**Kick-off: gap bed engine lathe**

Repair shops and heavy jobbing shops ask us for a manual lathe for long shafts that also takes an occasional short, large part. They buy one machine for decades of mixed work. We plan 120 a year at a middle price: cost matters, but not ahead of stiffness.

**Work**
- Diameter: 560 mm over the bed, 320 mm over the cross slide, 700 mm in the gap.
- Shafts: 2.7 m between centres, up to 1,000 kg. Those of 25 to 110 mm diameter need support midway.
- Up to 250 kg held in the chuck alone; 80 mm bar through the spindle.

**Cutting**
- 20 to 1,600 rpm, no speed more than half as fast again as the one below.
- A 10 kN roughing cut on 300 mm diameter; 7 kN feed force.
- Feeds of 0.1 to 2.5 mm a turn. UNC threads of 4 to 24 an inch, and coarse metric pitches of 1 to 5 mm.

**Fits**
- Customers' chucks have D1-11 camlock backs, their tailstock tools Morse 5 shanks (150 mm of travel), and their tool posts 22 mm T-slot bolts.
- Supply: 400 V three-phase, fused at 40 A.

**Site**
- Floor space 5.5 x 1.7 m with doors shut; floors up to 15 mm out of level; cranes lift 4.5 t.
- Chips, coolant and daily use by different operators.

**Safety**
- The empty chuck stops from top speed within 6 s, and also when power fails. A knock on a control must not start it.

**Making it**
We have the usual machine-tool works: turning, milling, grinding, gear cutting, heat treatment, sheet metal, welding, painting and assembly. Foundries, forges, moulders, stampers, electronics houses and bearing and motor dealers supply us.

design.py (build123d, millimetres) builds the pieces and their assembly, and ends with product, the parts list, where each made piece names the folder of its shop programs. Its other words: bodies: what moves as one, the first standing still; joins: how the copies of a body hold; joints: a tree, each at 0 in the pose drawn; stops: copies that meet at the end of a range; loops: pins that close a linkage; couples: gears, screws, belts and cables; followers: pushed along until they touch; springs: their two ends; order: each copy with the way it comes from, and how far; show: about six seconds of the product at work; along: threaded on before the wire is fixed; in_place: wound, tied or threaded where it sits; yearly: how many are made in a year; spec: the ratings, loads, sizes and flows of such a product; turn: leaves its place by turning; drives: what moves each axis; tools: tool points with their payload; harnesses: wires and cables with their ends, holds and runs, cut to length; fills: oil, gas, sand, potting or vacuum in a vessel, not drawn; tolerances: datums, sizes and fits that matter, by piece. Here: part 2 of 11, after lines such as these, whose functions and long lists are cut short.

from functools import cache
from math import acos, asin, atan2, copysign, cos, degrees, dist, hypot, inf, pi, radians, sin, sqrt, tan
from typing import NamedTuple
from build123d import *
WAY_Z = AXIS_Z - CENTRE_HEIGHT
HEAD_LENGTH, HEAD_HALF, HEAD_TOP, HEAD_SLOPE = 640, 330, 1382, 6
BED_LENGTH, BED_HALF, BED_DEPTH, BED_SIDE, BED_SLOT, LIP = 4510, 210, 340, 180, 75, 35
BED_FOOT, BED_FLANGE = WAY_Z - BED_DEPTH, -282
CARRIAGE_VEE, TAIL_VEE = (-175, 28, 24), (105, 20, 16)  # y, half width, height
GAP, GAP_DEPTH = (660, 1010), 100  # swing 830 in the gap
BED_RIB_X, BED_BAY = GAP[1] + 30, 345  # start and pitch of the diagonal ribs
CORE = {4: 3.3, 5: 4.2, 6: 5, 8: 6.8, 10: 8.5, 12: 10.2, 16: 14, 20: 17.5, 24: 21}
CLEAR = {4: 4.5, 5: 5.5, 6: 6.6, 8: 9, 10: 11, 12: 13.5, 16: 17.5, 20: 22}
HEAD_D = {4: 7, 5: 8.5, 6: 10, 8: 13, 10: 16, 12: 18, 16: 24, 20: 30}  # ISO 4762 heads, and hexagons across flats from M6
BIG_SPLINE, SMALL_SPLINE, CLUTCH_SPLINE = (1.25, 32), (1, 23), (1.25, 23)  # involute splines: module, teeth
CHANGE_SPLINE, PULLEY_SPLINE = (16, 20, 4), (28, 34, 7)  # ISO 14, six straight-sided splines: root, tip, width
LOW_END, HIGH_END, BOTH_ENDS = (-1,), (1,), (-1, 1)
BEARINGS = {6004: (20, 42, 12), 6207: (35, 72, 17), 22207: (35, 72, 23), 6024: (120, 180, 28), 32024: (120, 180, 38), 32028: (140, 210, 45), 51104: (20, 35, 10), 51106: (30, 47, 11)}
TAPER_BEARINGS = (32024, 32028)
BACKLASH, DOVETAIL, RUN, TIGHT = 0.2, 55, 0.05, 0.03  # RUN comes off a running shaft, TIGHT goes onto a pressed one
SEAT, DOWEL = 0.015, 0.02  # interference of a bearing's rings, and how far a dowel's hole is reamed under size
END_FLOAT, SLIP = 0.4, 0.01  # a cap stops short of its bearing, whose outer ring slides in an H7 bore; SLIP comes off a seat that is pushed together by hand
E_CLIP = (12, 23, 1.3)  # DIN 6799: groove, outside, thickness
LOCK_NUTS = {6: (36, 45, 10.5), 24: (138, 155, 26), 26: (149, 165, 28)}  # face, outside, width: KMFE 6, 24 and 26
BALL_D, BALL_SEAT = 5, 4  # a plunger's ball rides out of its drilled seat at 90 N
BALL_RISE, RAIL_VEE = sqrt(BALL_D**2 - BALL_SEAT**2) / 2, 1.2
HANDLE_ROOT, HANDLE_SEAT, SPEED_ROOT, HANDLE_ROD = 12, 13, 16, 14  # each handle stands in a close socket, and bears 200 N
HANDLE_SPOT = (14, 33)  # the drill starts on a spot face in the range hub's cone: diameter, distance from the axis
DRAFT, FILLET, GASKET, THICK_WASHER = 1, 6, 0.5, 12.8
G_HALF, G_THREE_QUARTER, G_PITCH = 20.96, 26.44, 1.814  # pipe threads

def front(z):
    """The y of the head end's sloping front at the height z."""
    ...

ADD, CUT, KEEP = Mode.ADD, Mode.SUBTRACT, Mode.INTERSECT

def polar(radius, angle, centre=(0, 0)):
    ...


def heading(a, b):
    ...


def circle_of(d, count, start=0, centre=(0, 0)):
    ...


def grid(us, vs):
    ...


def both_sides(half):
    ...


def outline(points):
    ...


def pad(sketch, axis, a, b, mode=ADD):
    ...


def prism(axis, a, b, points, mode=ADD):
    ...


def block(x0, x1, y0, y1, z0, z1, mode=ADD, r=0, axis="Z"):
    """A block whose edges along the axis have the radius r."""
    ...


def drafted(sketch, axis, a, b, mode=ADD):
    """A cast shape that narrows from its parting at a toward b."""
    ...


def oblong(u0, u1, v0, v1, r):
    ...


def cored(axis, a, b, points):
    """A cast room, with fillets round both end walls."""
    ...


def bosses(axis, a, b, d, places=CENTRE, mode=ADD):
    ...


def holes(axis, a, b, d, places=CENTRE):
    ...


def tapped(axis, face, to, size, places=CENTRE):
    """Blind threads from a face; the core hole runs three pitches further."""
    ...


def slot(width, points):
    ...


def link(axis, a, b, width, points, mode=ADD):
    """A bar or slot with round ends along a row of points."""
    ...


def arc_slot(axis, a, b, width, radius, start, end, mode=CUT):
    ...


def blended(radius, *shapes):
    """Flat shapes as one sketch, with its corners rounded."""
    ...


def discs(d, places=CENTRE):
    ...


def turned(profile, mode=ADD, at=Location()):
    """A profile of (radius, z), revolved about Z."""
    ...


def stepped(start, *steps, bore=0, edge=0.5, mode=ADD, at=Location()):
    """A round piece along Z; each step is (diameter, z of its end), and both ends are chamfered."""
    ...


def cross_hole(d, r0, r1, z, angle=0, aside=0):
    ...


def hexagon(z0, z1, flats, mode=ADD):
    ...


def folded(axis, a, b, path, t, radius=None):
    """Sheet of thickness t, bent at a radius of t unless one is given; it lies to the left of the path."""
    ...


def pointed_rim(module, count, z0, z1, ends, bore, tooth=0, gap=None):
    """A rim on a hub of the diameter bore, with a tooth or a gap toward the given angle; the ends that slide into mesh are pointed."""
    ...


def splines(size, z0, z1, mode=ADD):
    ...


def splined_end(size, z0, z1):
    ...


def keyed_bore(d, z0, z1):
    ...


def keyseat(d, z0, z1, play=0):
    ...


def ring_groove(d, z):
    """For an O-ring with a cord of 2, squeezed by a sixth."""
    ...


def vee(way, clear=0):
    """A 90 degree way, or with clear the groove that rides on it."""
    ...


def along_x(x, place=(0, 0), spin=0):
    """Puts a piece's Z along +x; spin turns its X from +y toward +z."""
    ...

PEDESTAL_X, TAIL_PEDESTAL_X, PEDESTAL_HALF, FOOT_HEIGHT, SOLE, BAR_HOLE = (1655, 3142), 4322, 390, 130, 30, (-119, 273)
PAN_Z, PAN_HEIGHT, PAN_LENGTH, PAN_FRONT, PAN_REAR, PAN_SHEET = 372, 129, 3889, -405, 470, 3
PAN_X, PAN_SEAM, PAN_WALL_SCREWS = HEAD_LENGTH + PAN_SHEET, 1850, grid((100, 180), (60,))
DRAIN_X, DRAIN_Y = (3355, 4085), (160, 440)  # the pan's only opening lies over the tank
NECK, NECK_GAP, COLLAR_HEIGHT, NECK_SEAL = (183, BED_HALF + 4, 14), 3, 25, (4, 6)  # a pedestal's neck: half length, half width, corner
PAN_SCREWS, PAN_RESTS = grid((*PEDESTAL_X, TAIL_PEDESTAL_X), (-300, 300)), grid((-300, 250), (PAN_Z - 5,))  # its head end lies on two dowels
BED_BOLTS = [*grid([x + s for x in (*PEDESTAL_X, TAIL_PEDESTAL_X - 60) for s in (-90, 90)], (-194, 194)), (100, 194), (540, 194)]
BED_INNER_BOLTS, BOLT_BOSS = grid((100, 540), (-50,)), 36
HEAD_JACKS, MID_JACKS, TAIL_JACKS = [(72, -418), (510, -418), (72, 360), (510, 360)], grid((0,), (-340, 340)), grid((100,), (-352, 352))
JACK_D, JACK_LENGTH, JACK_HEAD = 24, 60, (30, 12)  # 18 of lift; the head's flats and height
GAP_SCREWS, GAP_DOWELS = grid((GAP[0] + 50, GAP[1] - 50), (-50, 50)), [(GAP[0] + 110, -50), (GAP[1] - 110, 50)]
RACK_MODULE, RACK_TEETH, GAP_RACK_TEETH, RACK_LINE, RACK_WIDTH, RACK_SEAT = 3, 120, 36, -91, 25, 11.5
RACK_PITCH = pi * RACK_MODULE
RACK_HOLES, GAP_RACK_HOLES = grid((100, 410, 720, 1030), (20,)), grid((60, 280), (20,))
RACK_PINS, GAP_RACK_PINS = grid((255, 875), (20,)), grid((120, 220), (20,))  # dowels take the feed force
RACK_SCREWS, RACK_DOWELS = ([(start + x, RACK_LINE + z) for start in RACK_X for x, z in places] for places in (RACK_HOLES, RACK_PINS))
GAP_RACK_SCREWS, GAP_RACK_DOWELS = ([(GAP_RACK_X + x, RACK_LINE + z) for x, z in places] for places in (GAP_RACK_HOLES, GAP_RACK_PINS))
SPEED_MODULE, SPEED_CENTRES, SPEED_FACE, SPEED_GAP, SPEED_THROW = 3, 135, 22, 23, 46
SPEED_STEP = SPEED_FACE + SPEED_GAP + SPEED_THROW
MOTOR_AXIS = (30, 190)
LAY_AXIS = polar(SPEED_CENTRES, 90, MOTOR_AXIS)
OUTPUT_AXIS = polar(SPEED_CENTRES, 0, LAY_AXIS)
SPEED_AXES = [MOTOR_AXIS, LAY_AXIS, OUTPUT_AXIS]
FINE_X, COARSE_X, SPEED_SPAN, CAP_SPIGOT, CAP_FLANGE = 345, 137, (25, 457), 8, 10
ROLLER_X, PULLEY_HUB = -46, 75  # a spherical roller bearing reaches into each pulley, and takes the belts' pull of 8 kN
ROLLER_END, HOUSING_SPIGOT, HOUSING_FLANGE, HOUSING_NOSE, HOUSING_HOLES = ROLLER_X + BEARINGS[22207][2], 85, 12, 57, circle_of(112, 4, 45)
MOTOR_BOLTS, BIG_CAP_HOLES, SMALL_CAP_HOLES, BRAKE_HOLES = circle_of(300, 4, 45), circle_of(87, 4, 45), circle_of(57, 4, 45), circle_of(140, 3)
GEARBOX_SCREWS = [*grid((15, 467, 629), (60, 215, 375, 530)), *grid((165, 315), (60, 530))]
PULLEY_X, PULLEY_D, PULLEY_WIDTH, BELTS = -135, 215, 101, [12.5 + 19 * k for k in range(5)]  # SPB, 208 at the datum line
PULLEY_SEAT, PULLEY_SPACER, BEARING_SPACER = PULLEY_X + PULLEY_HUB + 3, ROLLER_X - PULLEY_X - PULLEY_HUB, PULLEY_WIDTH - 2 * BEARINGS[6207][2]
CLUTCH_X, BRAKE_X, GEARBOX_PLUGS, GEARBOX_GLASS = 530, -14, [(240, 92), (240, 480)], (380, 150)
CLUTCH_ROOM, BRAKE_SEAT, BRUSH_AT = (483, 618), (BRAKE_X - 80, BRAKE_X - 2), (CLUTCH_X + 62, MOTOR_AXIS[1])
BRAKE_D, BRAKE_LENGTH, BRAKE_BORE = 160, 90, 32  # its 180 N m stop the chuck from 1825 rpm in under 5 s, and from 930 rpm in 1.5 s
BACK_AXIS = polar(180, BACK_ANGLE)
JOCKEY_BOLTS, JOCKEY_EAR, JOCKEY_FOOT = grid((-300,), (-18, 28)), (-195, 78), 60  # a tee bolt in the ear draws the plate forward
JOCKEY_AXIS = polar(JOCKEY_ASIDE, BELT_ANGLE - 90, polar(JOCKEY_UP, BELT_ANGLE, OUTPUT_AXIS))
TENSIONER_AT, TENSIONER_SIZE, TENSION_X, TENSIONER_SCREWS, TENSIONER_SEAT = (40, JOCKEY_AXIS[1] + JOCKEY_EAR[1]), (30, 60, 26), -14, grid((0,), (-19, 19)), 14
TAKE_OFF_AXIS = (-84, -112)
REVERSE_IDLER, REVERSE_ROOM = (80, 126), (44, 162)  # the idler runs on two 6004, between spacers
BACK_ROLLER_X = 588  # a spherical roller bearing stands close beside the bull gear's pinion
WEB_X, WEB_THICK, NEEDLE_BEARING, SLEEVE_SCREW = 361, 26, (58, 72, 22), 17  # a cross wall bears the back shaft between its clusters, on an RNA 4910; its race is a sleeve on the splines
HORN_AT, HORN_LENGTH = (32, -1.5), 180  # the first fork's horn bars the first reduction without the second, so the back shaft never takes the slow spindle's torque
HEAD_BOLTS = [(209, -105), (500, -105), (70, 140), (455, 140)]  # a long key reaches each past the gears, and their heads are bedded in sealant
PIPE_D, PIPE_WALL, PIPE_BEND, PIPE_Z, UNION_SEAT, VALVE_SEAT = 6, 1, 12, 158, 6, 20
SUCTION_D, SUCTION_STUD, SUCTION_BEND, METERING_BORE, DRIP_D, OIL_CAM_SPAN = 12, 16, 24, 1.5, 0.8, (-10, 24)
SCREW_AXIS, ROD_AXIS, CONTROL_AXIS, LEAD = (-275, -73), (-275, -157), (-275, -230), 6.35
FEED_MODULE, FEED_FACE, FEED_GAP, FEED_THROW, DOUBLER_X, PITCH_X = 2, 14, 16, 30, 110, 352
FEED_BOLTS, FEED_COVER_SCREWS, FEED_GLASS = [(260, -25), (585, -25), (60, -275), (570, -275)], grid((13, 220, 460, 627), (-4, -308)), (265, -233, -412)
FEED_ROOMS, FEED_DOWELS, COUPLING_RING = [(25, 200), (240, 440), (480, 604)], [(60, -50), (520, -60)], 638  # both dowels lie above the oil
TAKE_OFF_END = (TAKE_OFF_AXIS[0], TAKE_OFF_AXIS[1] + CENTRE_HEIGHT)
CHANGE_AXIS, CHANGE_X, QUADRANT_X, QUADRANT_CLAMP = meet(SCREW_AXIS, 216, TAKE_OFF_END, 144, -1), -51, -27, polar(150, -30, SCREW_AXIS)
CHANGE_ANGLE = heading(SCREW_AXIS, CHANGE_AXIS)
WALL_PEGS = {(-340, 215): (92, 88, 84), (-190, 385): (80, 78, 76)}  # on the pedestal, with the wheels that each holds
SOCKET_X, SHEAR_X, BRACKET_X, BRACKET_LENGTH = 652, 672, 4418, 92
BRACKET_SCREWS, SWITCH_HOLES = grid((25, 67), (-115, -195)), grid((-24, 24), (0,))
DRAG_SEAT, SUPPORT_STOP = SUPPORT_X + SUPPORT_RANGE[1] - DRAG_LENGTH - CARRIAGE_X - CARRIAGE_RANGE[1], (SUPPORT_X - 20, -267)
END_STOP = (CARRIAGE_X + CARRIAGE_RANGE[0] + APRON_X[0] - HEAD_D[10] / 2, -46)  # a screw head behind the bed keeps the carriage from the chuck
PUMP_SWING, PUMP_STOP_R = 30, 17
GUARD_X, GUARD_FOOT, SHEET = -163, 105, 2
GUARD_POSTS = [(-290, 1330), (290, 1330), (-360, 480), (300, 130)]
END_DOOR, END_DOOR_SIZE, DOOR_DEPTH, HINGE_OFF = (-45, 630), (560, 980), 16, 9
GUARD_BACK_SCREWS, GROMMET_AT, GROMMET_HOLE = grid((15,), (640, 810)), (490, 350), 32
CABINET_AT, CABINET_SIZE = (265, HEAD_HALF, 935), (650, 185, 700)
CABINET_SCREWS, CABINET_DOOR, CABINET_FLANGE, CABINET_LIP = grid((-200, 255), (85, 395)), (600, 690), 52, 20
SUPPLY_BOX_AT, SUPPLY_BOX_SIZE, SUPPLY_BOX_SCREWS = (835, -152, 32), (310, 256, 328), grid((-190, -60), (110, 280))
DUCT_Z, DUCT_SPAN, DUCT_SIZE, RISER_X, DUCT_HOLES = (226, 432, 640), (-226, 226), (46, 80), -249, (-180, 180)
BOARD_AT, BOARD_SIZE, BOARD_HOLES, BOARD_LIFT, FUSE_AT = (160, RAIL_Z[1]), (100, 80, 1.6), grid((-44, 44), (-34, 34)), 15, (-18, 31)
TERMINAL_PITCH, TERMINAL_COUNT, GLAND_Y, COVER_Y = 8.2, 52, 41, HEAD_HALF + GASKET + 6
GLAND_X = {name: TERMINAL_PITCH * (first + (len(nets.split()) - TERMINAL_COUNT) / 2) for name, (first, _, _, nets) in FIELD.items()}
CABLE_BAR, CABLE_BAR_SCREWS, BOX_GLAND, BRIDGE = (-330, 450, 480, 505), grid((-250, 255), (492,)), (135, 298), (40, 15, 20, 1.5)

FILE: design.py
MOTOR_BOX, MOTOR_LID_SCREWS, MOTOR_GLAND, MOTOR_STUDS = (120, 230, 80, 85, 245), grid((-68, 68), (97, 233)), (190, 0), grid((-45, -15, 15, 45), (125,))
END_DOOR_SCREW = (END_DOOR[0] - END_DOOR_SIZE[0] / 2 + 22, END_DOOR[1])
DOOR_SWITCH, DOOR_MAGNET, DOOR_SWITCH_HOLES = (-301, 960), (-301, 989), grid((-11, 11), (0,))
END_HINGE = (GUARD_X - SHEET - HINGE_OFF, END_DOOR[0] + END_DOOR_SIZE[0] / 2 + HINGE_OFF)
CABINET_HINGE = (-CABINET_DOOR[0] / 2 - HINGE_OFF, CABINET_SIZE[1] + HINGE_OFF)
TANK, TANK_SIZE, PUMP_AT, PUMP_HOLES = Pos(3720, 380, 0), (760, 640, 340), (-220, 220), circle_of(130, 4, 45)
DEVICES = {  # copy: rail, x, (width, height, depth, poles), nets of the upper terminals, nets of the lower ones
    "Motor breaker-1": (2, -150, (45, 97, 97, 3), "1L1 1L2 1L3", "2L1 2L2 2L3"),
    "Pump breaker-1": (2, -80, (45, 90, 76, 3), "1L1 1L2 1L3", "3L1 3L2 3L3"),
    "Control breaker-1": (2, 30, (36, 85, 70, 2), "1L1 1L2", "4L1 4L2"),
    "Control breaker-2": (2, 110, (36, 85, 70, 2), "24T 28T", "24V 28V"),
    "Main contactor-1": (1, -175, (60, 85, 97, 6), "2L1 2L2 2L3 HOLD REV K1", "U V W FWD K2 0V"),  # forward: three poles, make, break, coil
    "Main contactor-2": (1, -110, (60, 85, 97, 6), "2L1 2L2 2L3 HOLD FWD K2", "W V U REV K1 0V"),  # reverse
    "Small contactor-1": (1, -50, (45, 58, 73, 5), "3L1 3L2 3L3 HOLD PUMP", "PU PV PW PUMP 0V"),  # coolant
    "Small contactor-2": (1, 0, (45, 58, 73, 5), "RAW - - RUN CLUTCH", "DC+ - - CLUTCH 0V"),  # clutch on, brake off
    "Arming relay-1": (2, 175, (22.5, 90, 70, 3), "24S ARM RUN", "0V - CLUTCH"),
    "Safety relay-1": (1, 60, (45, 99, 114, 5), "24V 24S S11 S21 RESET", "0V 24V S12 S22 RESET"),
}
TERMINAL_ROW = (TERMINAL_PITCH * TERMINAL_COUNT, 58, 47, TERMINAL_COUNT)
BOARD_PLUGS = {"J1": (0, 1, -30, "28V 0V"), "J2": (1, -1, 4, "RAW DC+"), "J3": (1, -1, 26, "- DC-")}  # duct, its side, x on the board, nets
TAPS = [  # where wires leave a duct: duct, x, its upper (1) or lower (-1) side, end
    *[(rail, x, -1, f"{copy} top") for copy, (rail, x, *_) in DEVICES.items()],
    *[(rail - 1, x, 1, f"{copy} foot") for copy, (rail, x, *_) in DEVICES.items()],
    *[(duct, BOARD_AT[0] + x, side, ref) for ref, (duct, side, x, _) in BOARD_PLUGS.items()],
    *[(0, x, -1, name) for name, x in GLAND_X.items()],
]
RISER_Z, RISER_TAPS = (DUCT_Z[0] + DUCT_Z[2]) / 2, {"low": 300, "high": 470, "top": 600}
PUMP_OUTLET, TAP_INLET = (75, 28), (45, 25)  # reach and height of the hose tails
TAP_BORE, TAP_PLUG, NOZZLE_TIP = 8, (16, 45), (-520, 200, 90)  # the plug's diameter and height; the jointed pipe is 760 long
HOSE_D, HOSE_TIE = 18, (2600, 465)  # the hose is tied at the middle of the carriage's travel
WEIR_X, WEIR_HEIGHT, TANK_DECK = -100, 100, 200  # chips settle before the weir


class Shifter(NamedTuple):
    """A lever, its crank, and the fork that slides a gear cluster; x sizes hold in the middle of the travel."""

    lever: tuple  # x, z
    face: float  # y of the boss under the hub
    handle: float  # angle of the handle
    crank: float  # radius; negative if it hangs down
    throw: float
    chosen: int  # -1, 0 or 1
    rail: tuple
    shaft: tuple
    jaw_x: float
    groove: tuple  # width, neck and jaw diameter
    sleeve: tuple
    knee: tuple = ()
    bar: int = 16  # the rail's diameter
    horn: int = 0  # length of the horn that baulks the next fork
    arm: int = 24  # width of the fork's arm

    @property
    def swing(self):
        return degrees(asin(self.throw / self.crank))

    @property
    def crank_angle(self):
        return copysign(90, self.crank) - self.chosen * self.swing

    @property
    def crank_y(self):
        return self.rail[0] - 25

    @property
    def pin(self):
        return polar(abs(self.crank), self.crank_angle, self.lever)

    @property
    def x(self):
        return self.jaw_x + self.chosen * self.throw

    @property
    def clips(self):
        return self.jaw_x - self.throw + self.sleeve[0] - E_CLIP[2], self.jaw_x + self.throw + self.sleeve[1]

    @property
    def pins(self):
        return self.jaw_x - self.throw + self.sleeve[0] - 3, self.jaw_x + self.throw + self.sleeve[1] + 3


FINE = Shifter((385, 140), -496, 126, 80, SPEED_THROW, -1, (-120, 260), MOTOR_AXIS, FINE_X + (SPEED_FACE + SPEED_GAP) / 2, (SPEED_GAP, 58, 90), (-40, 36), bar=25, arm=44)
COARSE = Shifter(FINE.lever, -468, 80, 80, SPEED_THROW, 0, (-170, 450), OUTPUT_AXIS, COARSE_X + (SPEED_FACE + SPEED_GAP) / 2, (SPEED_GAP, 58, 90), (-62, 86), ((30, 380),), FINE.bar)
FIRST = Shifter((450, -72), -364, 89, 52, 30, -1, (-150, 130), BACK_AXIS, 275, (24, 58, 90), (-50, 50), ((20, 122),), horn=HORN_LENGTH)
SECOND = Shifter((450, 91), -345, 146, -80, 45, 1, FIRST.rail, BACK_AXIS, 480, (30, 56, 80), (-70, 50), FIRST.knee)
REVERSE = Shifter((212, 21), -352, 146, -35, 20, -1, (-190, -125), TAKE_OFF_AXIS, 93, (14, 36, 56), (-25, 45), ((-130, -150),))
DOUBLER = Shifter((101, -122), -400, 61, -52, FEED_THROW, -1, (-338, -115), SCREW_AXIS, DOUBLER_X - 15, (FEED_GAP, 36, 54), (-20, 20))
PITCHES = Shifter((530, -207), -409, 90, 52, FEED_THROW, 0, DOUBLER.rail, SCREW_AXIS, PITCH_X + 15, (FEED_GAP, 36, 54), (-20, 20))
OUTLET = Shifter((570, -122), -400, 48, 35, 20, -1, DOUBLER.rail, SCREW_AXIS, 527, (14, 36, 54), (-20, 20))
HEAD_SHIFTERS, FEED_SHIFTERS, LEVER_RING, PADDLE = (FIRST, SECOND, REVERSE), (DOUBLER, PITCHES, OUTLET), -8, (-24, -12)


def around(centre, places):
    return [(centre[0] + u, centre[1] + v) for u, v in places]


def mesh(tooth, count, toward, mate):
    """Where a gap of the mate points, if this gear has a tooth at the angle tooth and the mate lies toward that angle."""
    return toward + 180 + (toward - tooth) * count / mate


CHANGE_PINION_GAP = mesh(CHANGE_ANGLE + 180, 120, heading(CHANGE_AXIS, TAKE_OFF_END), 24)


# ---------------------------------------------------------------- standard parts
@cache
def make_cap_screw(d, length):
    with BuildPart() as p:
        stepped(-length, (d, 0), (HEAD_D[d], d))
        hexagon(0.45 * d, d, round(0.8 * d), CUT)
    return p.part


@cache
def make_hex_bolt(d, length):
    with BuildPart() as p:
        high = {6: 4, 8: 5.3, 10: 6.4, 12: 7.5, 16: 10}[d]
        hexagon(0, high, HEAD_D[d])
        stepped(-length, (d, 1))
    return p.part


@cache
def make_tee_bolt(length):
    with BuildPart() as bolt:
        block(-11, 11, -11, 11, -8, 0, r=2)
        stepped(-1, (12, length))
    return bolt.part


@cache
def make_button_screw(d, length):
    with BuildPart() as p:
        r, high = {4: 3.8, 6: 5.25}[d], 0.55 * d
        turned([(0, -length), (d / 2, -length), (d / 2, 0), (r, 0), (r, 0.15 * high), (0.9 * r, 0.4 * high), (0.4 * r, high), (0, high)])
        hexagon(0.4 * high, high, 0.55 * d, CUT)
    return p.part


@cache
def make_set_screw(d, length):
    with BuildPart() as p:
        stepped(-length, (d, 0))
        hexagon(-0.4 * d, 0, d / 2, CUT)
    return p.part


@cache
def make_nut(d):
    with BuildPart() as p:
        high = {6: 5.2, 8: 6.8, 12: 10.8, 20: 18}[d]
        hexagon(0, high, HEAD_D[d])
        holes("Z", 0, high, d)
    return p.part


@cache
def make_jack_nut():
    with BuildPart() as p:  # ISO 4035
        hexagon(0, 12, 36)
        holes("Z", 0, 12, JACK_D)
    return p.part


@cache
def make_weld_nut():
    with BuildPart() as p:  # ISO 21670
        stepped(0, (22, 2), edge=0)
        hexagon(2, 10, 16)
        holes("Z", 0, 10, 8)
    return p.part


@cache
def make_sintered_bush(bore, outside, length):
    with BuildPart() as p:
        stepped(0, (outside + TIGHT, length), bore=bore, edge=0.3)
    return p.part


@cache
def make_lock_washer(d):
    with BuildPart() as p:  # DIN 127 B, pressed flat
        outside, thick = 21.1, 2.5
        stepped(0, (outside, thick), bore=d + 0.2, edge=0)
        block(0, outside, -0.5, 0.5, 0, thick, CUT)
    return p.part


@cache
def make_dowel(d, length):
    with BuildPart() as p:
        stepped(0, (d, length), edge=d / 10)
    return p.part


@cache
def make_oiler():
    with BuildPart() as p:  # DIN 3410 F, pressed in flush
        stepped(-6, (6 + TIGHT, 0), edge=0.3)
        holes("Z", -0.5, 0, 2.5)
    return p.part


@cache
def make_key(width, height, length):
    with BuildPart() as p:
        link("X", 0, height, width, [(0, width / 2), (0, length - width / 2)])
    return p.part


@cache
def make_e_clip():
    with BuildPart() as p:
        groove, outside, thick = E_CLIP
        stepped(0, (outside, thick), bore=groove, edge=0)
        prism("Z", 0, thick, [(0, -0.43 * groove), (outside, -0.5 * groove), (outside, 0.5 * groove), (0, 0.43 * groove)], CUT)
    return p.part


def raceway(number):
    bore, outside, _ = BEARINGS[number]
    return bore + 0.32 * (outside - bore)


@cache
def make_inner_ring(number):
    with BuildPart() as p:
        bore, outside, width = BEARINGS[number]
        stepped(0, (raceway(number), width), bore=bore, edge=0)
        if number not in TAPER_BEARINGS:
            stepped(width / 3, (raceway(number) + 2, 2 * width / 3), bore=bore, edge=0)
    return p.part


@cache
def make_outer_ring(number):
    with BuildPart() as p:
        _, outside, width = BEARINGS[number]
        stepped(0, (outside, width), bore=raceway(number) + RUN, edge=0.3)
        if number not in TAPER_BEARINGS:
            holes("Z", width / 3 - RUN / 2, 2 * width / 3 + RUN / 2, raceway(number) + 2 + RUN)
    return p.part


@cache
def make_thrust_bearing(number=51106):
    with BuildPart() as bearing:
        bore, outside, width = BEARINGS[number]
        stepped(0, (outside - RUN, width), bore=bore, edge=0.6)
    return bearing.part


def make_needle_bearing():
    with BuildPart() as bearing:
        race, outside, width = NEEDLE_BEARING
        stepped(-width / 2, (outside, width / 2), bore=race, edge=0.6)
    return bearing.part


@cache
def make_lock_nut(size):
    with BuildPart() as p:
        face, outside, width = LOCK_NUTS[size]
        r, big = 2.5 * size, outside / 2
        turned([(r, 0), (face / 2, 0), (big, (big - face / 2) * tan(radians(30))), (big, width - 1), (big - 1, width), (r, width)])
        with PolarLocations(big, 4):
            Box(outside / 14, outside / 11, 3 * width, mode=CUT)
    return p.part


@cache
def make_sealing_cap(outside, width):
    with BuildPart() as p:
        bosses("Z", 0, width, outside)
        holes("Z", 2, width, outside - 4)
    return p.part


@cache
def make_shaft_seal(bore, outside, width):
    with BuildPart() as p:
        r, big = bore / 2, outside / 2
        turned([(r, 0), (big, 0), (big, width), (big - 2, width), (big - 2, 2), (r + 2, 2), (r + 2, width - 1), (r, width - 1)])
    return p.part


@cache
def make_o_ring(bore):
    with BuildPart() as p:
        Torus(bore / 2 + 1, 1)
    return p.part


@cache
def make_pipe_union(seat, bore=4, pipe=PIPE_D, stud=10):
    with BuildPart() as p:  # a stud, and a cutting ring under the nut; the long ones hold a non-return valve
        stepped(-7, (stud, seat + 2))
        hexagon(0, seat - 2, stud + 4)
        hexagon(seat, seat + 10, pipe + 6)
        stepped(-7, (bore, seat), (pipe, seat + 10), edge=0, mode=CUT)
    return p.part


def make_strainer():
    with BuildPart() as p:
        stepped(-50, (36, -4), (SUCTION_STUD, 0), edge=1)
        hexagon(0, 10, SUCTION_D + 6)
        stepped(-34, (11, 0), (SUCTION_D, 10), edge=0, mode=CUT)
        for angle in (0, 60, 120):
            cross_hole(10, -18, 18, -27, angle)
    return p.part


@cache
def make_gland(d):
    with BuildPart() as p:  # EN 62444, pitch 1.5
        turned([(0, -8), (d / 2, -8), (d / 2, 16), (d / 2 + 1, 16), (d / 2 + 1, 26, 5), (0, 26)])
        hexagon(0, 5, d + 4)
        hexagon(9, 18, d + 4)
        holes("Z", -8, 26, d / 2)
    return p.part


@cache
def make_gland_nut(d):
    with BuildPart() as p:
        hexagon(-SHEET - 5, -SHEET, d + 5)
        holes("Z", -SHEET - 5, 0, d)
    return p.part


@cache
def make_sight_glass():
    with BuildPart() as p:
        stepped(-9, (G_THREE_QUARTER, 0), (36, 6), edge=1)
        holes("Z", 4, 6, 24)
    return p.part


@cache
def make_oil_plug():
    with BuildPart() as p:
        stepped(-12, (G_HALF, 0), (26, 4))
        hexagon(-3, 4, 10, CUT)
    return p.part


@cache
def make_detent_body():
    with BuildPart() as p:
        stepped(0, (8, 16))
        holes("Z", 0, 6, BALL_D + RUN)
        hexagon(13, 16, 4, CUT)
    return p.part


@cache
def make_detent_ball():
    with BuildPart() as p:
        Sphere(BALL_D / 2)
    return p.part


@cache
def make_ball_knob(d):
    with BuildPart() as p:  # DIN 319
        thread, deep = {32: (8, 15), 50: (12, 21)}[d]
        with Locations((0, 0, 0.44 * d)):
            Sphere(d / 2)
        split(bisect_by=Plane.XY)
        holes("Z", 0, deep, thread)
    return p.part


# ---------------------------------------------------------------- pedestals, pan and bed
def housing_seat(axis):
    holes("X", 0, 5, HOUSING_SPIGOT, [axis])
    tapped("X", 0, 17, 8, around(axis, HOUSING_HOLES))


def head_pedestal_casting():
    skirt, shelf, wall = GUARD_FOOT, 562, 16
    prism("X", 0, HEAD_LENGTH, [(-470, 0), (385, 0), (385, SOLE), (HEAD_HALF, SOLE), (HEAD_HALF, BED_FOOT), (-215, BED_FOOT), (-215, shelf),
                                (front(shelf), shelf, 14), (front(skirt), skirt, 5), (-440, skirt, 5), (-440, SOLE, 5), (-470, SOLE, 8)])
    cored("Z", -20, 64, [(25, 300, 30), (25, -370, 30), (145, -370, 15), (145, -425, 20), (437, -425, 20), (437, -370, 15), (HEAD_LENGTH - 25, -370, 30), (HEAD_LENGTH - 25, 300, 30)])
    for x0, x1 in (SPEED_SPAN, CLUTCH_ROOM):  # gear room and clutch room, open to the rear
        cored("X", x0, x1, [(-370, 78, 10), (360, 78), (360, 515), (150, 515, 10), (140, 525, 10), (-225, 525, 10), (-245, shelf - wall, 10), (front(shelf - wall) + wall, shelf - wall, 15), (front(122) + wall, 122, 15), (-370, 122, 10)])
    bosses("Z", 505, 530, 44, [*BED_BOLTS[-2:], *BED_INNER_BOLTS])
    for x, _ in HEAD_JACKS[:2]:
        block(x - 57, x + 57, -446, -388, SOLE, skirt, CUT, r=8, axis="Y")
    link("Y", -470, front(150) + 9, 46, [(205, skirt), (205, 170)], CUT)  # room for an anchor bolt's spanner
    bosses("Y", COARSE.face, COARSE.crank_y - 14.3, 76, [COARSE.lever])
    block(COARSE.lever[0] - 7, COARSE.lever[0] + 7, -380, -215, 70, COARSE.lever[1])


def make_head_pedestal():
    with BuildPart() as p:
        head_pedestal_casting()
        holes("Y", COARSE.face, COARSE.crank_y, 32, [COARSE.lever])
        holes("X", 0, SPEED_SPAN[1] + 17, 72, SPEED_AXES)  # seats for 6207
        housing_seat(OUTPUT_AXIS)
        holes("X", SPEED_SPAN[1], CLUTCH_ROOM[0] - 8, 62, SPEED_AXES)
        holes("X", SPEED_SPAN[1], CLUTCH_ROOM[0], 52, SPEED_AXES)  # a tube backs each inner ring while its shaft is pressed in
        tapped("X", 0, 14, 6, around(MOTOR_AXIS, BIG_CAP_HOLES) + around(LAY_AXIS, BIG_CAP_HOLES))
        tapped("X", 0, 18, 8, around(MOTOR_AXIS, BRAKE_HOLES))
        holes("X", 0, 475, FINE.bar, [FINE.rail, COARSE.rail])
        holes("X", 600, HEAD_LENGTH, 250, [MOTOR_AXIS])  # IEC 160 B5
        holes("X", 612, HEAD_LENGTH, 16, around(MOTOR_AXIS, MOTOR_BOLTS))
        holes("X", 604, 612, CORE[16], around(MOTOR_AXIS, MOTOR_BOLTS))
        tapped("Z", BED_FOOT, BED_FOOT - 28, 16, [*BED_BOLTS[-2:], *BED_INNER_BOLTS])
        tapped("Y", HEAD_HALF, HEAD_HALF - 20, 8, GEARBOX_SCREWS)
        tapped("X", HEAD_LENGTH, HEAD_LENGTH - 15, 10, around(SUPPLY_BOX_AT[1:], SUPPLY_BOX_SCREWS))
        holes("X", HEAD_LENGTH - 14, HEAD_LENGTH, 10 - DOWEL, PAN_RESTS)
        tapped("X", 0, 17, 10, GUARD_POSTS[2:])
        tapped("X", 0, 17, 10, CABLE_BAR_SCREWS)
        tapped("X", 0, 17, 12, WALL_PEGS)
        holes("Z", 0, SOLE, JACK_D, HEAD_JACKS)
    return p.part


def pedestal(half, hollows):
    """A hollow leg: recessed foot, body, shoulder for the pan, and neck under the bed."""
    wall, neck, foot = 8, NECK[1], PEDESTAL_HALF - 16
    section = lambda x, y, r: outline(oblong(-x, x, -y, y, r))
    drafted(section(half - 8, foot, 14), "Z", FOOT_HEIGHT, 0)
    drafted(section(half + 2, PEDESTAL_HALF + 2, 16), "Z", FOOT_HEIGHT, PAN_Z)
    drafted(section(*NECK), "Z", PAN_Z, BED_FOOT)
    block(-half + wall + 9, half - wall - 9, -300, 300, 0, FOOT_HEIGHT + wall, CUT, r=20)
    for x0, x1 in hollows:
        block(x0, x1, -foot + wall + 2, foot - wall - 2, 0, FOOT_HEIGHT + wall, CUT, r=10)
    drafted(section(half + 2 - wall, PEDESTAL_HALF + 2 - wall, 12), "Z", FOOT_HEIGHT + wall, PAN_Z - 16, CUT)
    drafted(section(NECK[0] - wall, neck - wall, 10), "Z", PAN_Z - 16, BED_FOOT - 16, CUT)
    for side in (-1, 1):
        block(-175, 175, side * 176, side * (neck - 6), BED_FOOT - 42, BED_FOOT - 16)
    block(-130, 130, -150, 150, PAN_Z, BED_FOOT, CUT, r=40)


def pedestal_holes(x, bolts, jacks):
    tapped("Z", BED_FOOT, BED_FOOT - 26, 16, around((-x, 0), bolts))
    holes("Z", PAN_Z - 16, PAN_Z, 8, [(0, y) for _, y in PAN_SCREWS[:2]])
    holes("Z", 0, SOLE, JACK_D, jacks)


def middle_pedestal_casting():
    pedestal(185, [(-165, -97), (97, 165)])
    for side in (-1, 1):
        cored("Y", side * 314, side * (PEDESTAL_HALF + 10), oblong(-85, 85, SOLE, 115, 10))


@cache
def make_middle_pedestal():
    with BuildPart() as p:
        middle_pedestal_casting()
        pedestal_holes(PEDESTAL_X[0], BED_BOLTS[:4], MID_JACKS)
    return p.part


def tail_pedestal_casting():
    pedestal(200, [(-180, 58), (142, 180)])
    for x, y in TAIL_JACKS:
        side = copysign(1, y)
        block(x - 40, x + 40, side * 314, side * (PEDESTAL_HALF - 5), FOOT_HEIGHT, 190)
        cored("Y", side * 328, side * (PEDESTAL_HALF + 20), [(x - 26, SOLE, 7), (x + 26, SOLE, 7), (x + 26, 176, 12), (x - 26, 176, 12)])
        bosses("Y", side * (PEDESTAL_HALF - 30), side * (PEDESTAL_HALF + 3), 66, [BAR_HOLE])
    holes("Y", -PEDESTAL_HALF - 3, PEDESTAL_HALF + 3, 52, [BAR_HOLE])  # for a lifting bar


def make_tail_pedestal():
    with BuildPart() as p:
        tail_pedestal_casting()
        pedestal_holes(TAIL_PEDESTAL_X, BED_BOLTS[8:12], TAIL_JACKS)
    return p.part


@cache
def make_levelling_screw():
    with BuildPart() as p:  # an M12 anchor bolt passes through it
        flats, high = JACK_HEAD
        hexagon(0, high, flats)
        stepped(-JACK_LENGTH, (JACK_D, 2), edge=1.5)
        holes("Z", -JACK_LENGTH, high, CLEAR[12])
    return p.part


def pan_length(x0, x1):
    """One of the pan's two lengths, which are butt-welded and ground flush."""
    # the rear wall is as high as the front one
    rim, (long, wide, corner) = 28, (size + NECK_GAP for size in NECK)
    folded("X", x0, x1, [(PAN_FRONT + rim, PAN_HEIGHT), (PAN_FRONT, PAN_HEIGHT), (PAN_FRONT, 0), (PAN_REAR, 0), (PAN_REAR, PAN_HEIGHT), (PAN_REAR - rim, PAN_HEIGHT)], PAN_SHEET)
    for x in (*PEDESTAL_X, TAIL_PEDESTAL_X):
        block(x - PAN_X - long, x - PAN_X + long, -wide, wide, 0, PAN_SHEET, CUT, r=corner)
    block(DRAIN_X[0] - PAN_X, DRAIN_X[1] - PAN_X, *DRAIN_Y, 0, PAN_SHEET, CUT, r=20)
    holes("Z", 0, PAN_SHEET, CLEAR[8], around((-PAN_X, 0), PAN_SCREWS))


def make_chip_pan():
    with BuildPart() as p:
        pan_length(0, PAN_SEAM)
        holes("Y", PAN_FRONT, PAN_FRONT + PAN_SHEET, CLEAR[6], PAN_WALL_SCREWS)
    return p.part


def make_tail_chip_pan():
    with BuildPart() as p:
        pan_length(PAN_SEAM, PAN_LENGTH)
    return p.part


@cache
def make_pan_end():
    with BuildPart() as p:
        block(0, PAN_SHEET, PAN_FRONT, PAN_REAR, 0, PAN_HEIGHT, r=2 * PAN_SHEET, axis="X")
    return p.part


@cache
def make_pan_collar():
    with BuildPart() as p:  # two are welded tight round each pedestal's neck
        long, wide, corner = (size + NECK_GAP for size in NECK)
        folded("Z", 0, COLLAR_HEIGHT, [(0, wide), (long, wide), (long, -wide), (0, -wide)], PAN_SHEET, corner)
    return p.part


@cache
def make_neck_seal():
    with BuildPart() as p:  # squeezed between neck and collar, it sheds what runs down the bed into the pan
        thick, high = NECK_SEAL
        for out, mode in ((NECK_GAP + 0.2, ADD), (NECK_GAP + 0.2 - thick, CUT)):
            long, wide, corner = (size + out for size in NECK)
            block(-long, long, -wide, wide, COLLAR_HEIGHT - high, COLLAR_HEIGHT, mode, r=corner)
    return p.part


def ways(x0, x1):
    for side in (-1, 1):
        block(x0, x1, side * BED_SLOT, side * BED_HALF, -LIP, 0)
    for way in (CARRIAGE_VEE, TAIL_VEE):
        prism("X", x0, x1, vee(way))


def bed_casting():
    inner, rib_top = BED_SIDE - 16, -95
    ways(0, BED_LENGTH)
    for s in (-1, 1):
        prism("X", 0, BED_LENGTH, [(s * BED_SIDE, -LIP), (s * BED_SIDE, BED_FLANGE, 4), (s * BED_HALF, BED_FLANGE, 2), (s * BED_HALF, -BED_DEPTH), (s * inner, -BED_DEPTH), (s * inner, -65, 15), (s * 130, -LIP)])
    link("Z", -310, rib_top, 11, [(BED_RIB_X + k * BED_BAY, (inner + 4) * (-1) ** (k + 1)) for k in range(11)])  # diagonal ribs
    for x0, x1, top in ((0, 25, 0), (310, 325, -LIP), (GAP[0] - 20, GAP[0], 0), (GAP[1] - 20, GAP[1], -GAP_DEPTH), (BED_LENGTH - 22, BED_LENGTH, rib_top)):
        block(x0, x1, -inner, inner, -BED_DEPTH, top)
    block(0, GAP[0], -inner, inner, -BED_DEPTH, -BED_DEPTH + 20)
    bosses("Z", -BED_DEPTH, BOLT_BOSS - BED_DEPTH, 40, BED_INNER_BOLTS)
    bosses("Z", -LIP - 28, -LIP, 44, HEAD_BOLTS)
    bosses("Y", -inner - 1, -inner + 26, 36, FEED_BOLTS[2:])
    block(*GAP, -inner, inner, -GAP_DEPTH - 32, -GAP_DEPTH)
    block(*GAP, -BED_HALF, BED_HALF, -GAP_DEPTH, 30, CUT)
    block(0, GAP[0], -BED_HALF, -BED_SIDE, -BED_DEPTH, 30, CUT)  # seat of the feed box
    block(0, GAP[0], -BED_SIDE, -140, 0, 30, CUT)
    holes("Z", BED_FLANGE - 20, BED_FLANGE + 4, 26, BED_BOLTS)
    for k in range(5):  # chip windows in the rear wall
        x = BED_RIB_X + 2 * k * BED_BAY
        block(x - 150 * (k > 0), x + 190, inner - 1, BED_SIDE, -250, -120, CUT, r=50, axis="Y")


def make_bed():
    with BuildPart() as p:
        bed_casting()
        holes("Z", -BED_DEPTH, BED_FLANGE, CLEAR[16], BED_BOLTS + BED_INNER_BOLTS)
        tapped("Z", 0, -LIP - 10, 20, HEAD_BOLTS)
        holes("Z", -GAP_DEPTH - 32, -GAP_DEPTH, 16, GAP_SCREWS)
        holes("Z", -GAP_DEPTH - 32, -GAP_DEPTH, 12 - DOWEL, GAP_DOWELS)
        holes("Y", -BED_SIDE, -BED_SIDE + 40, 10 - DOWEL, FEED_DOWELS + RACK_DOWELS)
        tapped("Y", -BED_SIDE, -BED_SIDE + 15, 8, RACK_SCREWS)
        holes("Y", -BED_SIDE, -BED_SIDE + 12, 10 - DOWEL, [SUPPORT_STOP])
        tapped("Y", -BED_SIDE, -BED_SIDE + 28, 12, FEED_BOLTS + around((BRACKET_X, 0), BRACKET_SCREWS))
        holes("X", 0, 25, 12, [QUADRANT_CLAMP, *around((JOCKEY_AXIS[0], JOCKEY_AXIS[1] - WAY_Z), JOCKEY_BOLTS)])
        tapped("X", 0, 25, 10, around((TENSIONER_AT[0], TENSIONER_AT[1] - WAY_Z), TENSIONER_SCREWS))
        tapped("Y", BED_SIDE, BED_SIDE - 16, 8, around((0, -WAY_Z), GUARD_BACK_SCREWS))
    return p.part


def gap_block_casting():
    x0, x1 = 0.1, GAP[1] - GAP[0] - 0.1
    ways(x0, x1)
    prism("X", x0, x1, both_sides([(BED_SIDE, -GAP_DEPTH), (BED_SIDE, -LIP), (120, -LIP), (120, -GAP_DEPTH + 25, 12)]))


def make_gap_block():
    with BuildPart() as p:
        gap_block_casting()
        holes("Z", -GAP_DEPTH, -LIP, CLEAR[16], around((-GAP[0], 0), GAP_SCREWS))
        holes("Z", -GAP_DEPTH, -LIP, 12, around((-GAP[0], 0), GAP_DOWELS))
        tapped("Y", -BED_SIDE, -BED_SIDE + 15, 8, around((-GAP[0], 0), GAP_RACK_SCREWS))
        holes("Y", -BED_SIDE, -BED_SIDE + 15, 10 - DOWEL, around((-GAP[0], 0), GAP_RACK_DOWELS))
        tapped("Y", BED_SIDE, BED_SIDE - 32, 10, around((-GAP[0], 0), [END_STOP]))
    return p.part


def rack(count, screws, pins):
    """Teeth point down; the pitch line is z = 0, and each end lies in the middle of a gap."""
    m, slope = RACK_MODULE, tan(radians(20))
    root, tip = RACK_PITCH / 4 + BACKLASH / 2 - 1.25 * m * slope, RACK_PITCH / 4 + BACKLASH / 2 + m * slope
    tooth = [(root, 1.25 * m), (tip, -m), (RACK_PITCH - tip, -m), (RACK_PITCH - root, 1.25 * m)]
    prism("Y", -RACK_WIDTH, 0, [(0, 36), (0, 1.25 * m), *[(k * RACK_PITCH + x, z) for k in range(count) for x, z in tooth], (count * RACK_PITCH, 1.25 * m), (count * RACK_PITCH, 36)])
    holes("Y", -RACK_WIDTH, 0, CLEAR[8], screws)
    holes("Y", -RACK_WIDTH, -RACK_SEAT, 15, screws)
    holes("Y", -RACK_WIDTH, 0, 10, pins)


@cache
def make_rack():
    with BuildPart() as p:
        rack(RACK_TEETH, RACK_HOLES, RACK_PINS)
    return p.part


def make_gap_rack():
    with BuildPart() as p:
        rack(GAP_RACK_TEETH, GAP_RACK_HOLES, GAP_RACK_PINS)
    return p.part


# ---------------------------------------------------------------- gear shifting, alike in the three gearboxes
def fork_slot(s):
    """The ends of the slot in which the crank pin runs."""
    return [(s.lever[0] - s.jaw_x, s.lever[1] - s.rail[1] + s.crank * f) for f in (0.8, 1.02)]


def fork_casting(s, stock=0):
    """Paddle for the crank pin, sleeve on the rail, and an arm with the jaw for the cluster's groove; the mould parts at x = 0."""
    (x, z0), (_, z1) = fork_slot(s)
    tip, near, far = abs(x) + 13, min(abs(z0), abs(z1)) - 13, max(abs(z0), abs(z1)) + 13
    right, up, lean = copysign(1, x), copysign(1, z0), round(tip * tan(radians(DRAFT)) + 0.5)
    web = [(-12, -12, 6), (0, -13), (12, -12, 6), (11, near - lean, 3), (tip, near, 3), (tip, far, 8), (0, far + lean), (-12, far + lean - 1, 6)]
    face, slope = PADDLE[0] - min(stock, 6 - lean), lean * bool(stock)
    prism("Y", face - slope, 0, [(right * p[0], up * p[1], *p[2:]) for p in web])
    prism("Z", -300, 300, [(right * u, y) for u, y in ((0, face - slope), (-13, face - max(slope - 0.5, 0)), (-13, PADDLE[1] + lean - 1), (0, PADDLE[1] + lean), (tip + 1, PADDLE[1]), (tip + 1, face))], KEEP)
    width, neck, across = s.groove
    arm = [(s.arm / 2 - 22, 0), *[(y - s.rail[0], z - s.rail[1]) for y, z in (*s.knee, s.shaft)]]
    reach, half = heading(arm[-2], arm[-1]), width / 2 - 0.2
    arm[-1], centre = polar(-(neck + s.arm) / 2 - 4, reach, arm[-1]), arm[-1]
    with BuildSketch(mode=Mode.PRIVATE) as jaw:
        with Locations(Pos(*centre) * Rot(0, 0, reach)):
            Circle(across / 2)
            Circle(neck / 2 + 2, mode=CUT)
            Rectangle(across, across, align=(Align.MIN, Align.CENTER), mode=CUT)
    for side in (-1, 1):
        drafted(jaw.sketch, "X", 0, side * (half + stock))
        for a, b in zip(arm, arm[1:]):
            drafted(slot(s.arm, [a, b]), "X", 0, side * min(half - 2, s.arm / 3))
    turned([(0, s.sleeve[0]), (s.bar / 2 + 6, s.sleeve[0]), (s.bar / 2 + 8, 0), (s.bar / 2 + 6, s.sleeve[1]), (0, s.sleeve[1])], at=along_x(0))
    if s.horn:
        turned([(0, 0), (10.5, 0), (7, s.horn), (0, s.horn)], at=along_x(0, HORN_AT))


def fork(s):
    fork_casting(s)
    link("Y", PADDLE[0], 0, 10.1, fork_slot(s), CUT)
    holes("X", *s.sleeve, s.bar)
    holes("Y", PADDLE[0], 0, 8)


def clip_grooves(places):
    groove, _, thick = E_CLIP
    for z in places:
        stepped(z - RUN / 2, (18, z + thick + RUN / 2), bore=groove, edge=0, mode=CUT)


def rail(length, shifters, bar=16):
    """Pressed in at its first end, which is knurled; a vee groove for each gear, and a clip or pin at each end of a fork's travel."""
    root = bar / 2 - RAIL_VEE
    stepped(0, (bar + TIGHT, 20), (bar - RUN, length))
    for s in shifters:
        for z in (s.jaw_x - s.throw, s.jaw_x, s.jaw_x + s.throw):
            turned([(root, z), (root + 2, z - 2 * tan(radians(60))), (root + 2, z + 2 * tan(radians(60)))], CUT)
        if bar == 16:
            clip_grooves(s.clips)
        else:
            for z in s.pins:
                cross_hole(6 - DOWEL, -bar, bar, z)


def crank(radius, bore=20):
    pad(blended(8, discs(bore + 16), slot(22, [(0, 0), (radius, 0)])), "Z", 0, 14)
    holes("Z", 0, 14, bore)
    holes("Z", 0, 14, 10 - DOWEL, [(radius, 0)])


@cache
def make_long_crank():
    with BuildPart() as p:
        crank(FINE.crank)
        cross_hole(6 - DOWEL, -18, 18, 7, 90)
    return p.part


@cache
def make_middle_crank():
    with BuildPart() as p:
        crank(FIRST.crank)
        holes("Z", 0, 14, 10 - DOWEL, [(OUTLET.crank, 0)])  # for the shorter throws
        cross_hole(6 - DOWEL, -18, 18, 7, 90)
    return p.part

def lever_shaft(inward, pin_angle, beyond=0):
    """z = 0 lies under the hub; the handle's stem screws through the shaft, and a cross pin holds the crank."""
    stepped(-inward - beyond, (20 - RUN, 23))
    cross_hole(10, -10, 10, 13)
    cross_hole(6, -10, 10, 7 - inward, pin_angle)


def shifter_shaft(s):
    lever_shaft(s.crank_y - s.face, s.crank_angle + 90 - s.handle)
    ring_groove(20, LEVER_RING)


def hub_bores(radius, root=HANDLE_ROOT):
    holes("Z", 0, 24, 20)
    cross_hole(10.5, 0, HANDLE_SEAT, 13)
    cross_hole(root, HANDLE_SEAT, radius + 1, 13)


@cache
def make_lever_hub():
    with BuildPart() as p:  # on the oil pump's lever, a pin stands in the groove and ends the stroke
        turned([(0, 0), (24, 0), (24, 30, 7), (0, 30)])
        hub_bores(24)
        arc_slot("Z", 0, 7, 6.1, PUMP_STOP_R, 180 - PUMP_SWING, 180)
    return p.part


def make_range_hub():
    with BuildPart() as p:
        turned([(0, 0), (46, 0), (46, 5), (32, 22, 4), (28, 36, 6), (0, 36)])
        hub_bores(46)
        cross_hole(HANDLE_SPOT[0], HANDLE_SPOT[1], 47, 13)
    return p.part


def make_pitch_knob():
    with BuildPart() as p:
        turned([(0, 0), (18, 0), (18, 22), (24, 26), (24, 46, 3), (13, 46), (13, 28), (0, 28)])
        holes("Z", 0, 24, 20)
        holes("Z", 24, 46, 8, circle_of(52, 10))
        cross_hole(6 - DOWEL, -18, 18, 13)
    return p.part


def handle(reach, tip, root=HANDLE_ROOT):
    """Along Z from the lever's axis: an M10 stem, the shank for the hub's socket, and the grip."""
    shank = root / 2 - RUN
    turned([(0, -8), (5, -8), (5, HANDLE_SEAT), (shank, HANDLE_SEAT), (shank, 46), (tip / 2, reach - tip), (tip / 2, reach, tip / 2 - 1), (0, reach)])


@cache
def make_long_handle():
    with BuildPart() as p:
        handle(142, 15)
    return p.part


@cache
def make_apron_handle():
    with BuildPart() as p:
        handle(112, 14)
    return p.part


@cache
def make_short_handle():
    with BuildPart() as p:
        handle(84, 14)
    return p.part


# ---------------------------------------------------------------- motor and nine-speed gearbox
def make_speed_lever():
    with BuildPart() as p:
        handle(745, 18, SPEED_ROOT)
    return p.part


def make_speed_hub():
    with BuildPart() as p:
        turned([(0, 0), (34, 0), (34, 30, 8), (0, 30)])
        hub_bores(34, SPEED_ROOT)
    return p.part


def make_speed_lever_shaft():
    with BuildPart() as p:
        shifter_shaft(FINE)
    return p.part


def make_coarse_tube():
    with BuildPart() as p:
        inward = COARSE.crank_y - COARSE.face
        stepped(-inward, (32 - RUN, 27), bore=20)
        cross_hole(10.2, 12, 17, 13)  # the handle's stem and the crank's screw stand in these seats
        cross_hole(8.5, 12, 17, 7 - inward, COARSE.crank_angle + 90 - COARSE.handle)
        ring_groove(32, LEVER_RING)
    return p.part


def make_coarse_crank():
    with BuildPart() as p:
        crank(COARSE.crank, 32)
        cross_hole(8, 0, 24, 7, 90)
    return p.part


def make_coarse_hub():
    with BuildPart() as p:
        stepped(0, (84, 27.8), bore=32, edge=2)
        cross_hole(10, 0, 42, 13)
        cross_hole(HANDLE_ROOT, 20 + HANDLE_SEAT, 43, 13)
    return p.part


@cache
def make_small_spacer():
    with BuildPart() as p:  # beside the reverse idler, and between the speed levers' cranks
        stepped(0, (26, REVERSE_IDLER[0] - REVERSE_ROOM[0] - END_FLOAT / 2), bore=20.1)
    return p.part


def make_fine_fork():
    with BuildPart() as p:
        fork(FINE)
    return p.part


def make_coarse_fork():
    with BuildPart() as p:
        fork(COARSE)
    return p.part


@cache
def make_speed_rail():
    with BuildPart() as p:  # grooved for either fork
        rail(473, [COARSE, FINE], FINE.bar)
    return p.part


def triple(module, counts, face, gap, neck, spline):
    """Three rims on one hub, about z = 0; the gaps take the fork and the hob's run-out."""
    half = 1.5 * face + gap
    bosses("Z", -half, half, neck)
    splines(spline, -half, half, CUT)
    add([pointed_rim(module, count, z, z + face, ends, neck) for count, z, ends in zip(counts, (-half, -face / 2, half - face), (LOW_END, BOTH_ENDS, HIGH_END))])


def make_fine_cluster():
    with BuildPart() as p:
        triple(SPEED_MODULE, (35, 45, 40), SPEED_FACE, SPEED_GAP, FINE.groove[1], BIG_SPLINE)
    return p.part


def make_coarse_cluster():
    with BuildPart() as p:
        triple(SPEED_MODULE, (40, 69, 55), SPEED_FACE, SPEED_GAP, COARSE.groove[1], BIG_SPLINE)
    return p.part


def lay_gear(count, ends, hub=0):
    half = SPEED_FACE / 2
    bosses("Z", -half, half + hub, 50)
    splines(BIG_SPLINE, -half, half + hub, CUT)
    add(pointed_rim(SPEED_MODULE, count, -half, half, ends, 50, gap=0))


def make_lay_gear_21():
    with BuildPart() as p:
        lay_gear(21, BOTH_ENDS)
    return p.part


def make_lay_gear_35():
    with BuildPart() as p:
        lay_gear(35, LOW_END, hub=4)
    return p.part


def make_lay_gear_45():
    with BuildPart() as p:
        lay_gear(45, BOTH_ENDS)
    return p.part


@cache
def make_lay_gear_50():
    with BuildPart() as p:
        lay_gear(50, LOW_END, hub=10)
    return p.part


def make_lay_gear_55():
    with BuildPart() as p:
        lay_gear(55, HIGH_END)
    return p.part


@cache
def make_lay_spacer():
    with BuildPart() as p:
        stepped(0, (50, SPEED_STEP - SPEED_FACE), bore=42.5)
    return p.part


def make_clutch_shaft():
    with BuildPart() as p:
        stepped(BRAKE_SEAT[0] + 1, (BRAKE_BORE, BRAKE_SEAT[1]), (35 + SEAT, CLUTCH_X - 2), edge=1)
        splines(BIG_SPLINE, *SPEED_SPAN)
        keyseat(BRAKE_BORE, BRAKE_SEAT[0] + 3, BRAKE_SEAT[1] - 3)
        keyseat(35, CLUTCH_X - 42, CLUTCH_X - 6)
        tapped("Z", BRAKE_SEAT[0] + 1, BRAKE_SEAT[0] + 34, 12)
    return p.part


def make_lay_shaft():
    with BuildPart() as p:
        stepped(CAP_SPIGOT, (35 + SEAT, SPEED_SPAN[1] + 17), edge=1)
        splines(BIG_SPLINE, *SPEED_SPAN)
    return p.part


def pulley_seat():
    splined_end(PULLEY_SPLINE, PULLEY_X, PULLEY_SEAT)
    tapped("Z", PULLEY_X + 1, PULLEY_X + 34, 12)


def make_output_shaft():
    with BuildPart() as p:
        stepped(PULLEY_X + 1, (PULLEY_SPLINE[1] - RUN, PULLEY_SEAT), (35 - SLIP, ROLLER_X), (35 + SEAT, SPEED_SPAN[1] + 17), edge=1)
        splines(BIG_SPLINE, ROLLER_END, SPEED_SPAN[1])
        pulley_seat()
    return p.part


def bearing_cap(seat, flange, screws, size, thick=CAP_FLANGE, spigot=CAP_SPIGOT):
    """The spigot keeps the outer ring in; the screws' heads are sunk to 4 above the wall."""
    stepped(END_FLOAT - spigot, (seat - RUN, 0), (flange, thick), edge=1)
    holes("Z", -spigot, -spigot + 3, seat - 8)
    holes("Z", 0, thick, CLEAR[size], screws)
    holes("Z", 4, thick, HEAD_D[size] + 1, screws)


@cache
def make_blind_cap():
    with BuildPart() as p:
        bearing_cap(72, 102, BIG_CAP_HOLES, 6)
    return p.part


def make_deep_cap():
    with BuildPart() as p:
        bearing_cap(72, 102, BIG_CAP_HOLES, 6, spigot=HEAD_LENGTH - BACK_ROLLER_X - BEARINGS[22207][2])
    return p.part


@cache
def make_bearing_housing():
    with BuildPart() as p:
        stepped(-4, (HOUSING_SPIGOT - RUN, 0), (132, HOUSING_FLANGE), (92, HOUSING_NOSE), edge=1)
        stepped(-4, (72, END_FLOAT - ROLLER_X), (62, HOUSING_NOSE), edge=0, mode=CUT)  # seats for 22207 and its seal
        holes("Z", 0, HOUSING_FLANGE, CLEAR[8], HOUSING_HOLES)
    return p.part


def make_brake_flange():
    with BuildPart() as p:
        bearing_cap(72, BRAKE_D, BIG_CAP_HOLES, 6, -BRAKE_X)
        stepped(-CAP_SPIGOT, (38, 6), (52, -BRAKE_X), edge=0, mode=CUT)
        holes("Z", 0, -BRAKE_X, CLEAR[8], BRAKE_HOLES)
    return p.part


def make_brake_body():
    with BuildPart() as p:
        stepped(0, (BRAKE_D, 38), (BRAKE_D - 4, 40), (BRAKE_D, BRAKE_LENGTH), bore=60 + 0.2, edge=2)
        holes("Z", 0, BRAKE_LENGTH, CLEAR[8], BRAKE_HOLES)
    return p.part


def make_brake_hub():
    with BuildPart() as p:
        end, start = (BRAKE_X - x for x in BRAKE_SEAT)
        stepped(start, (60, end))
        keyed_bore(BRAKE_BORE, start, end)
    return p.part


def make_clutch_rotor():
    with BuildPart() as p:
        stepped(0, (140, 45), (166, 80), edge=1)
        keyed_bore(42, 0, 80)
    return p.part


def make_clutch_brush():
    with BuildPart() as p:  # its two brushes run on the rotor's slip rings
        stepped(MOTOR_AXIS[0] + 83 + RUN - COVER_Y, (16, -8), (20, 1), (12, 30))
        hexagon(0, 18, 27)
    return p.part


def make_clutch_drum():
    with BuildPart() as p:
        stepped(-46, (70, -12), (166, 44.5), edge=1)
        holes("Z", -0.2, 45, 140.2)
        keyed_bore(35, -46, 0)
        cross_hole(8, 0, 36, -30, 90)
    return p.part


def make_motor_case():
    with BuildPart() as p:  # IEC 160 B5
        turned([(0, -5), (125 - RUN, -5), (125 - RUN, 0), (175, 0), (175, 15), (122, 15), (122, 70), (135, 70), (135, 370), (157, 370), (157, 490, 45), (0, 490)])
        with Locations((0, 0, 222)), PolarLocations(144, 30):
            Box(26, 5, 296)
        foot, rim, half, z0, z1 = MOTOR_BOX
        block(foot, rim, -half, half, z0, z1, r=12, axis="X")
        block(165, rim, -half + 6, half - 6, z0 + 6, z1 - 8, CUT, r=45, axis="X")
        bosses("X", 165, 180, 16, MOTOR_STUDS)
        bosses("X", 180, 194, 6, MOTOR_STUDS)
        tapped("X", rim, rim - 14, 6, MOTOR_LID_SCREWS)
        holes("Z", z1 - 10, z1, 40, [MOTOR_GLAND])
        holes("Z", 0, 15, 18.5, MOTOR_BOLTS)
        holes("Z", -5, 300, 45 + RUN)
    return p.part


def make_motor_lid():
    with BuildPart() as p:
        _, rim, half, z0, z1 = MOTOR_BOX
        block(rim, rim + 5, -half, half, z0, z1, r=12, axis="X")
        holes("X", rim, rim + 5, CLEAR[6], MOTOR_LID_SCREWS)
    return p.part


def make_motor_shaft():
    with BuildPart() as p:
        stepped(-110, (42 + SEAT, 0), (45, 299.8), edge=1)
        link("X", 16, 24, 12, [(0, -99), (0, -41)])  # it comes with its key, 12x8x70
    return p.part
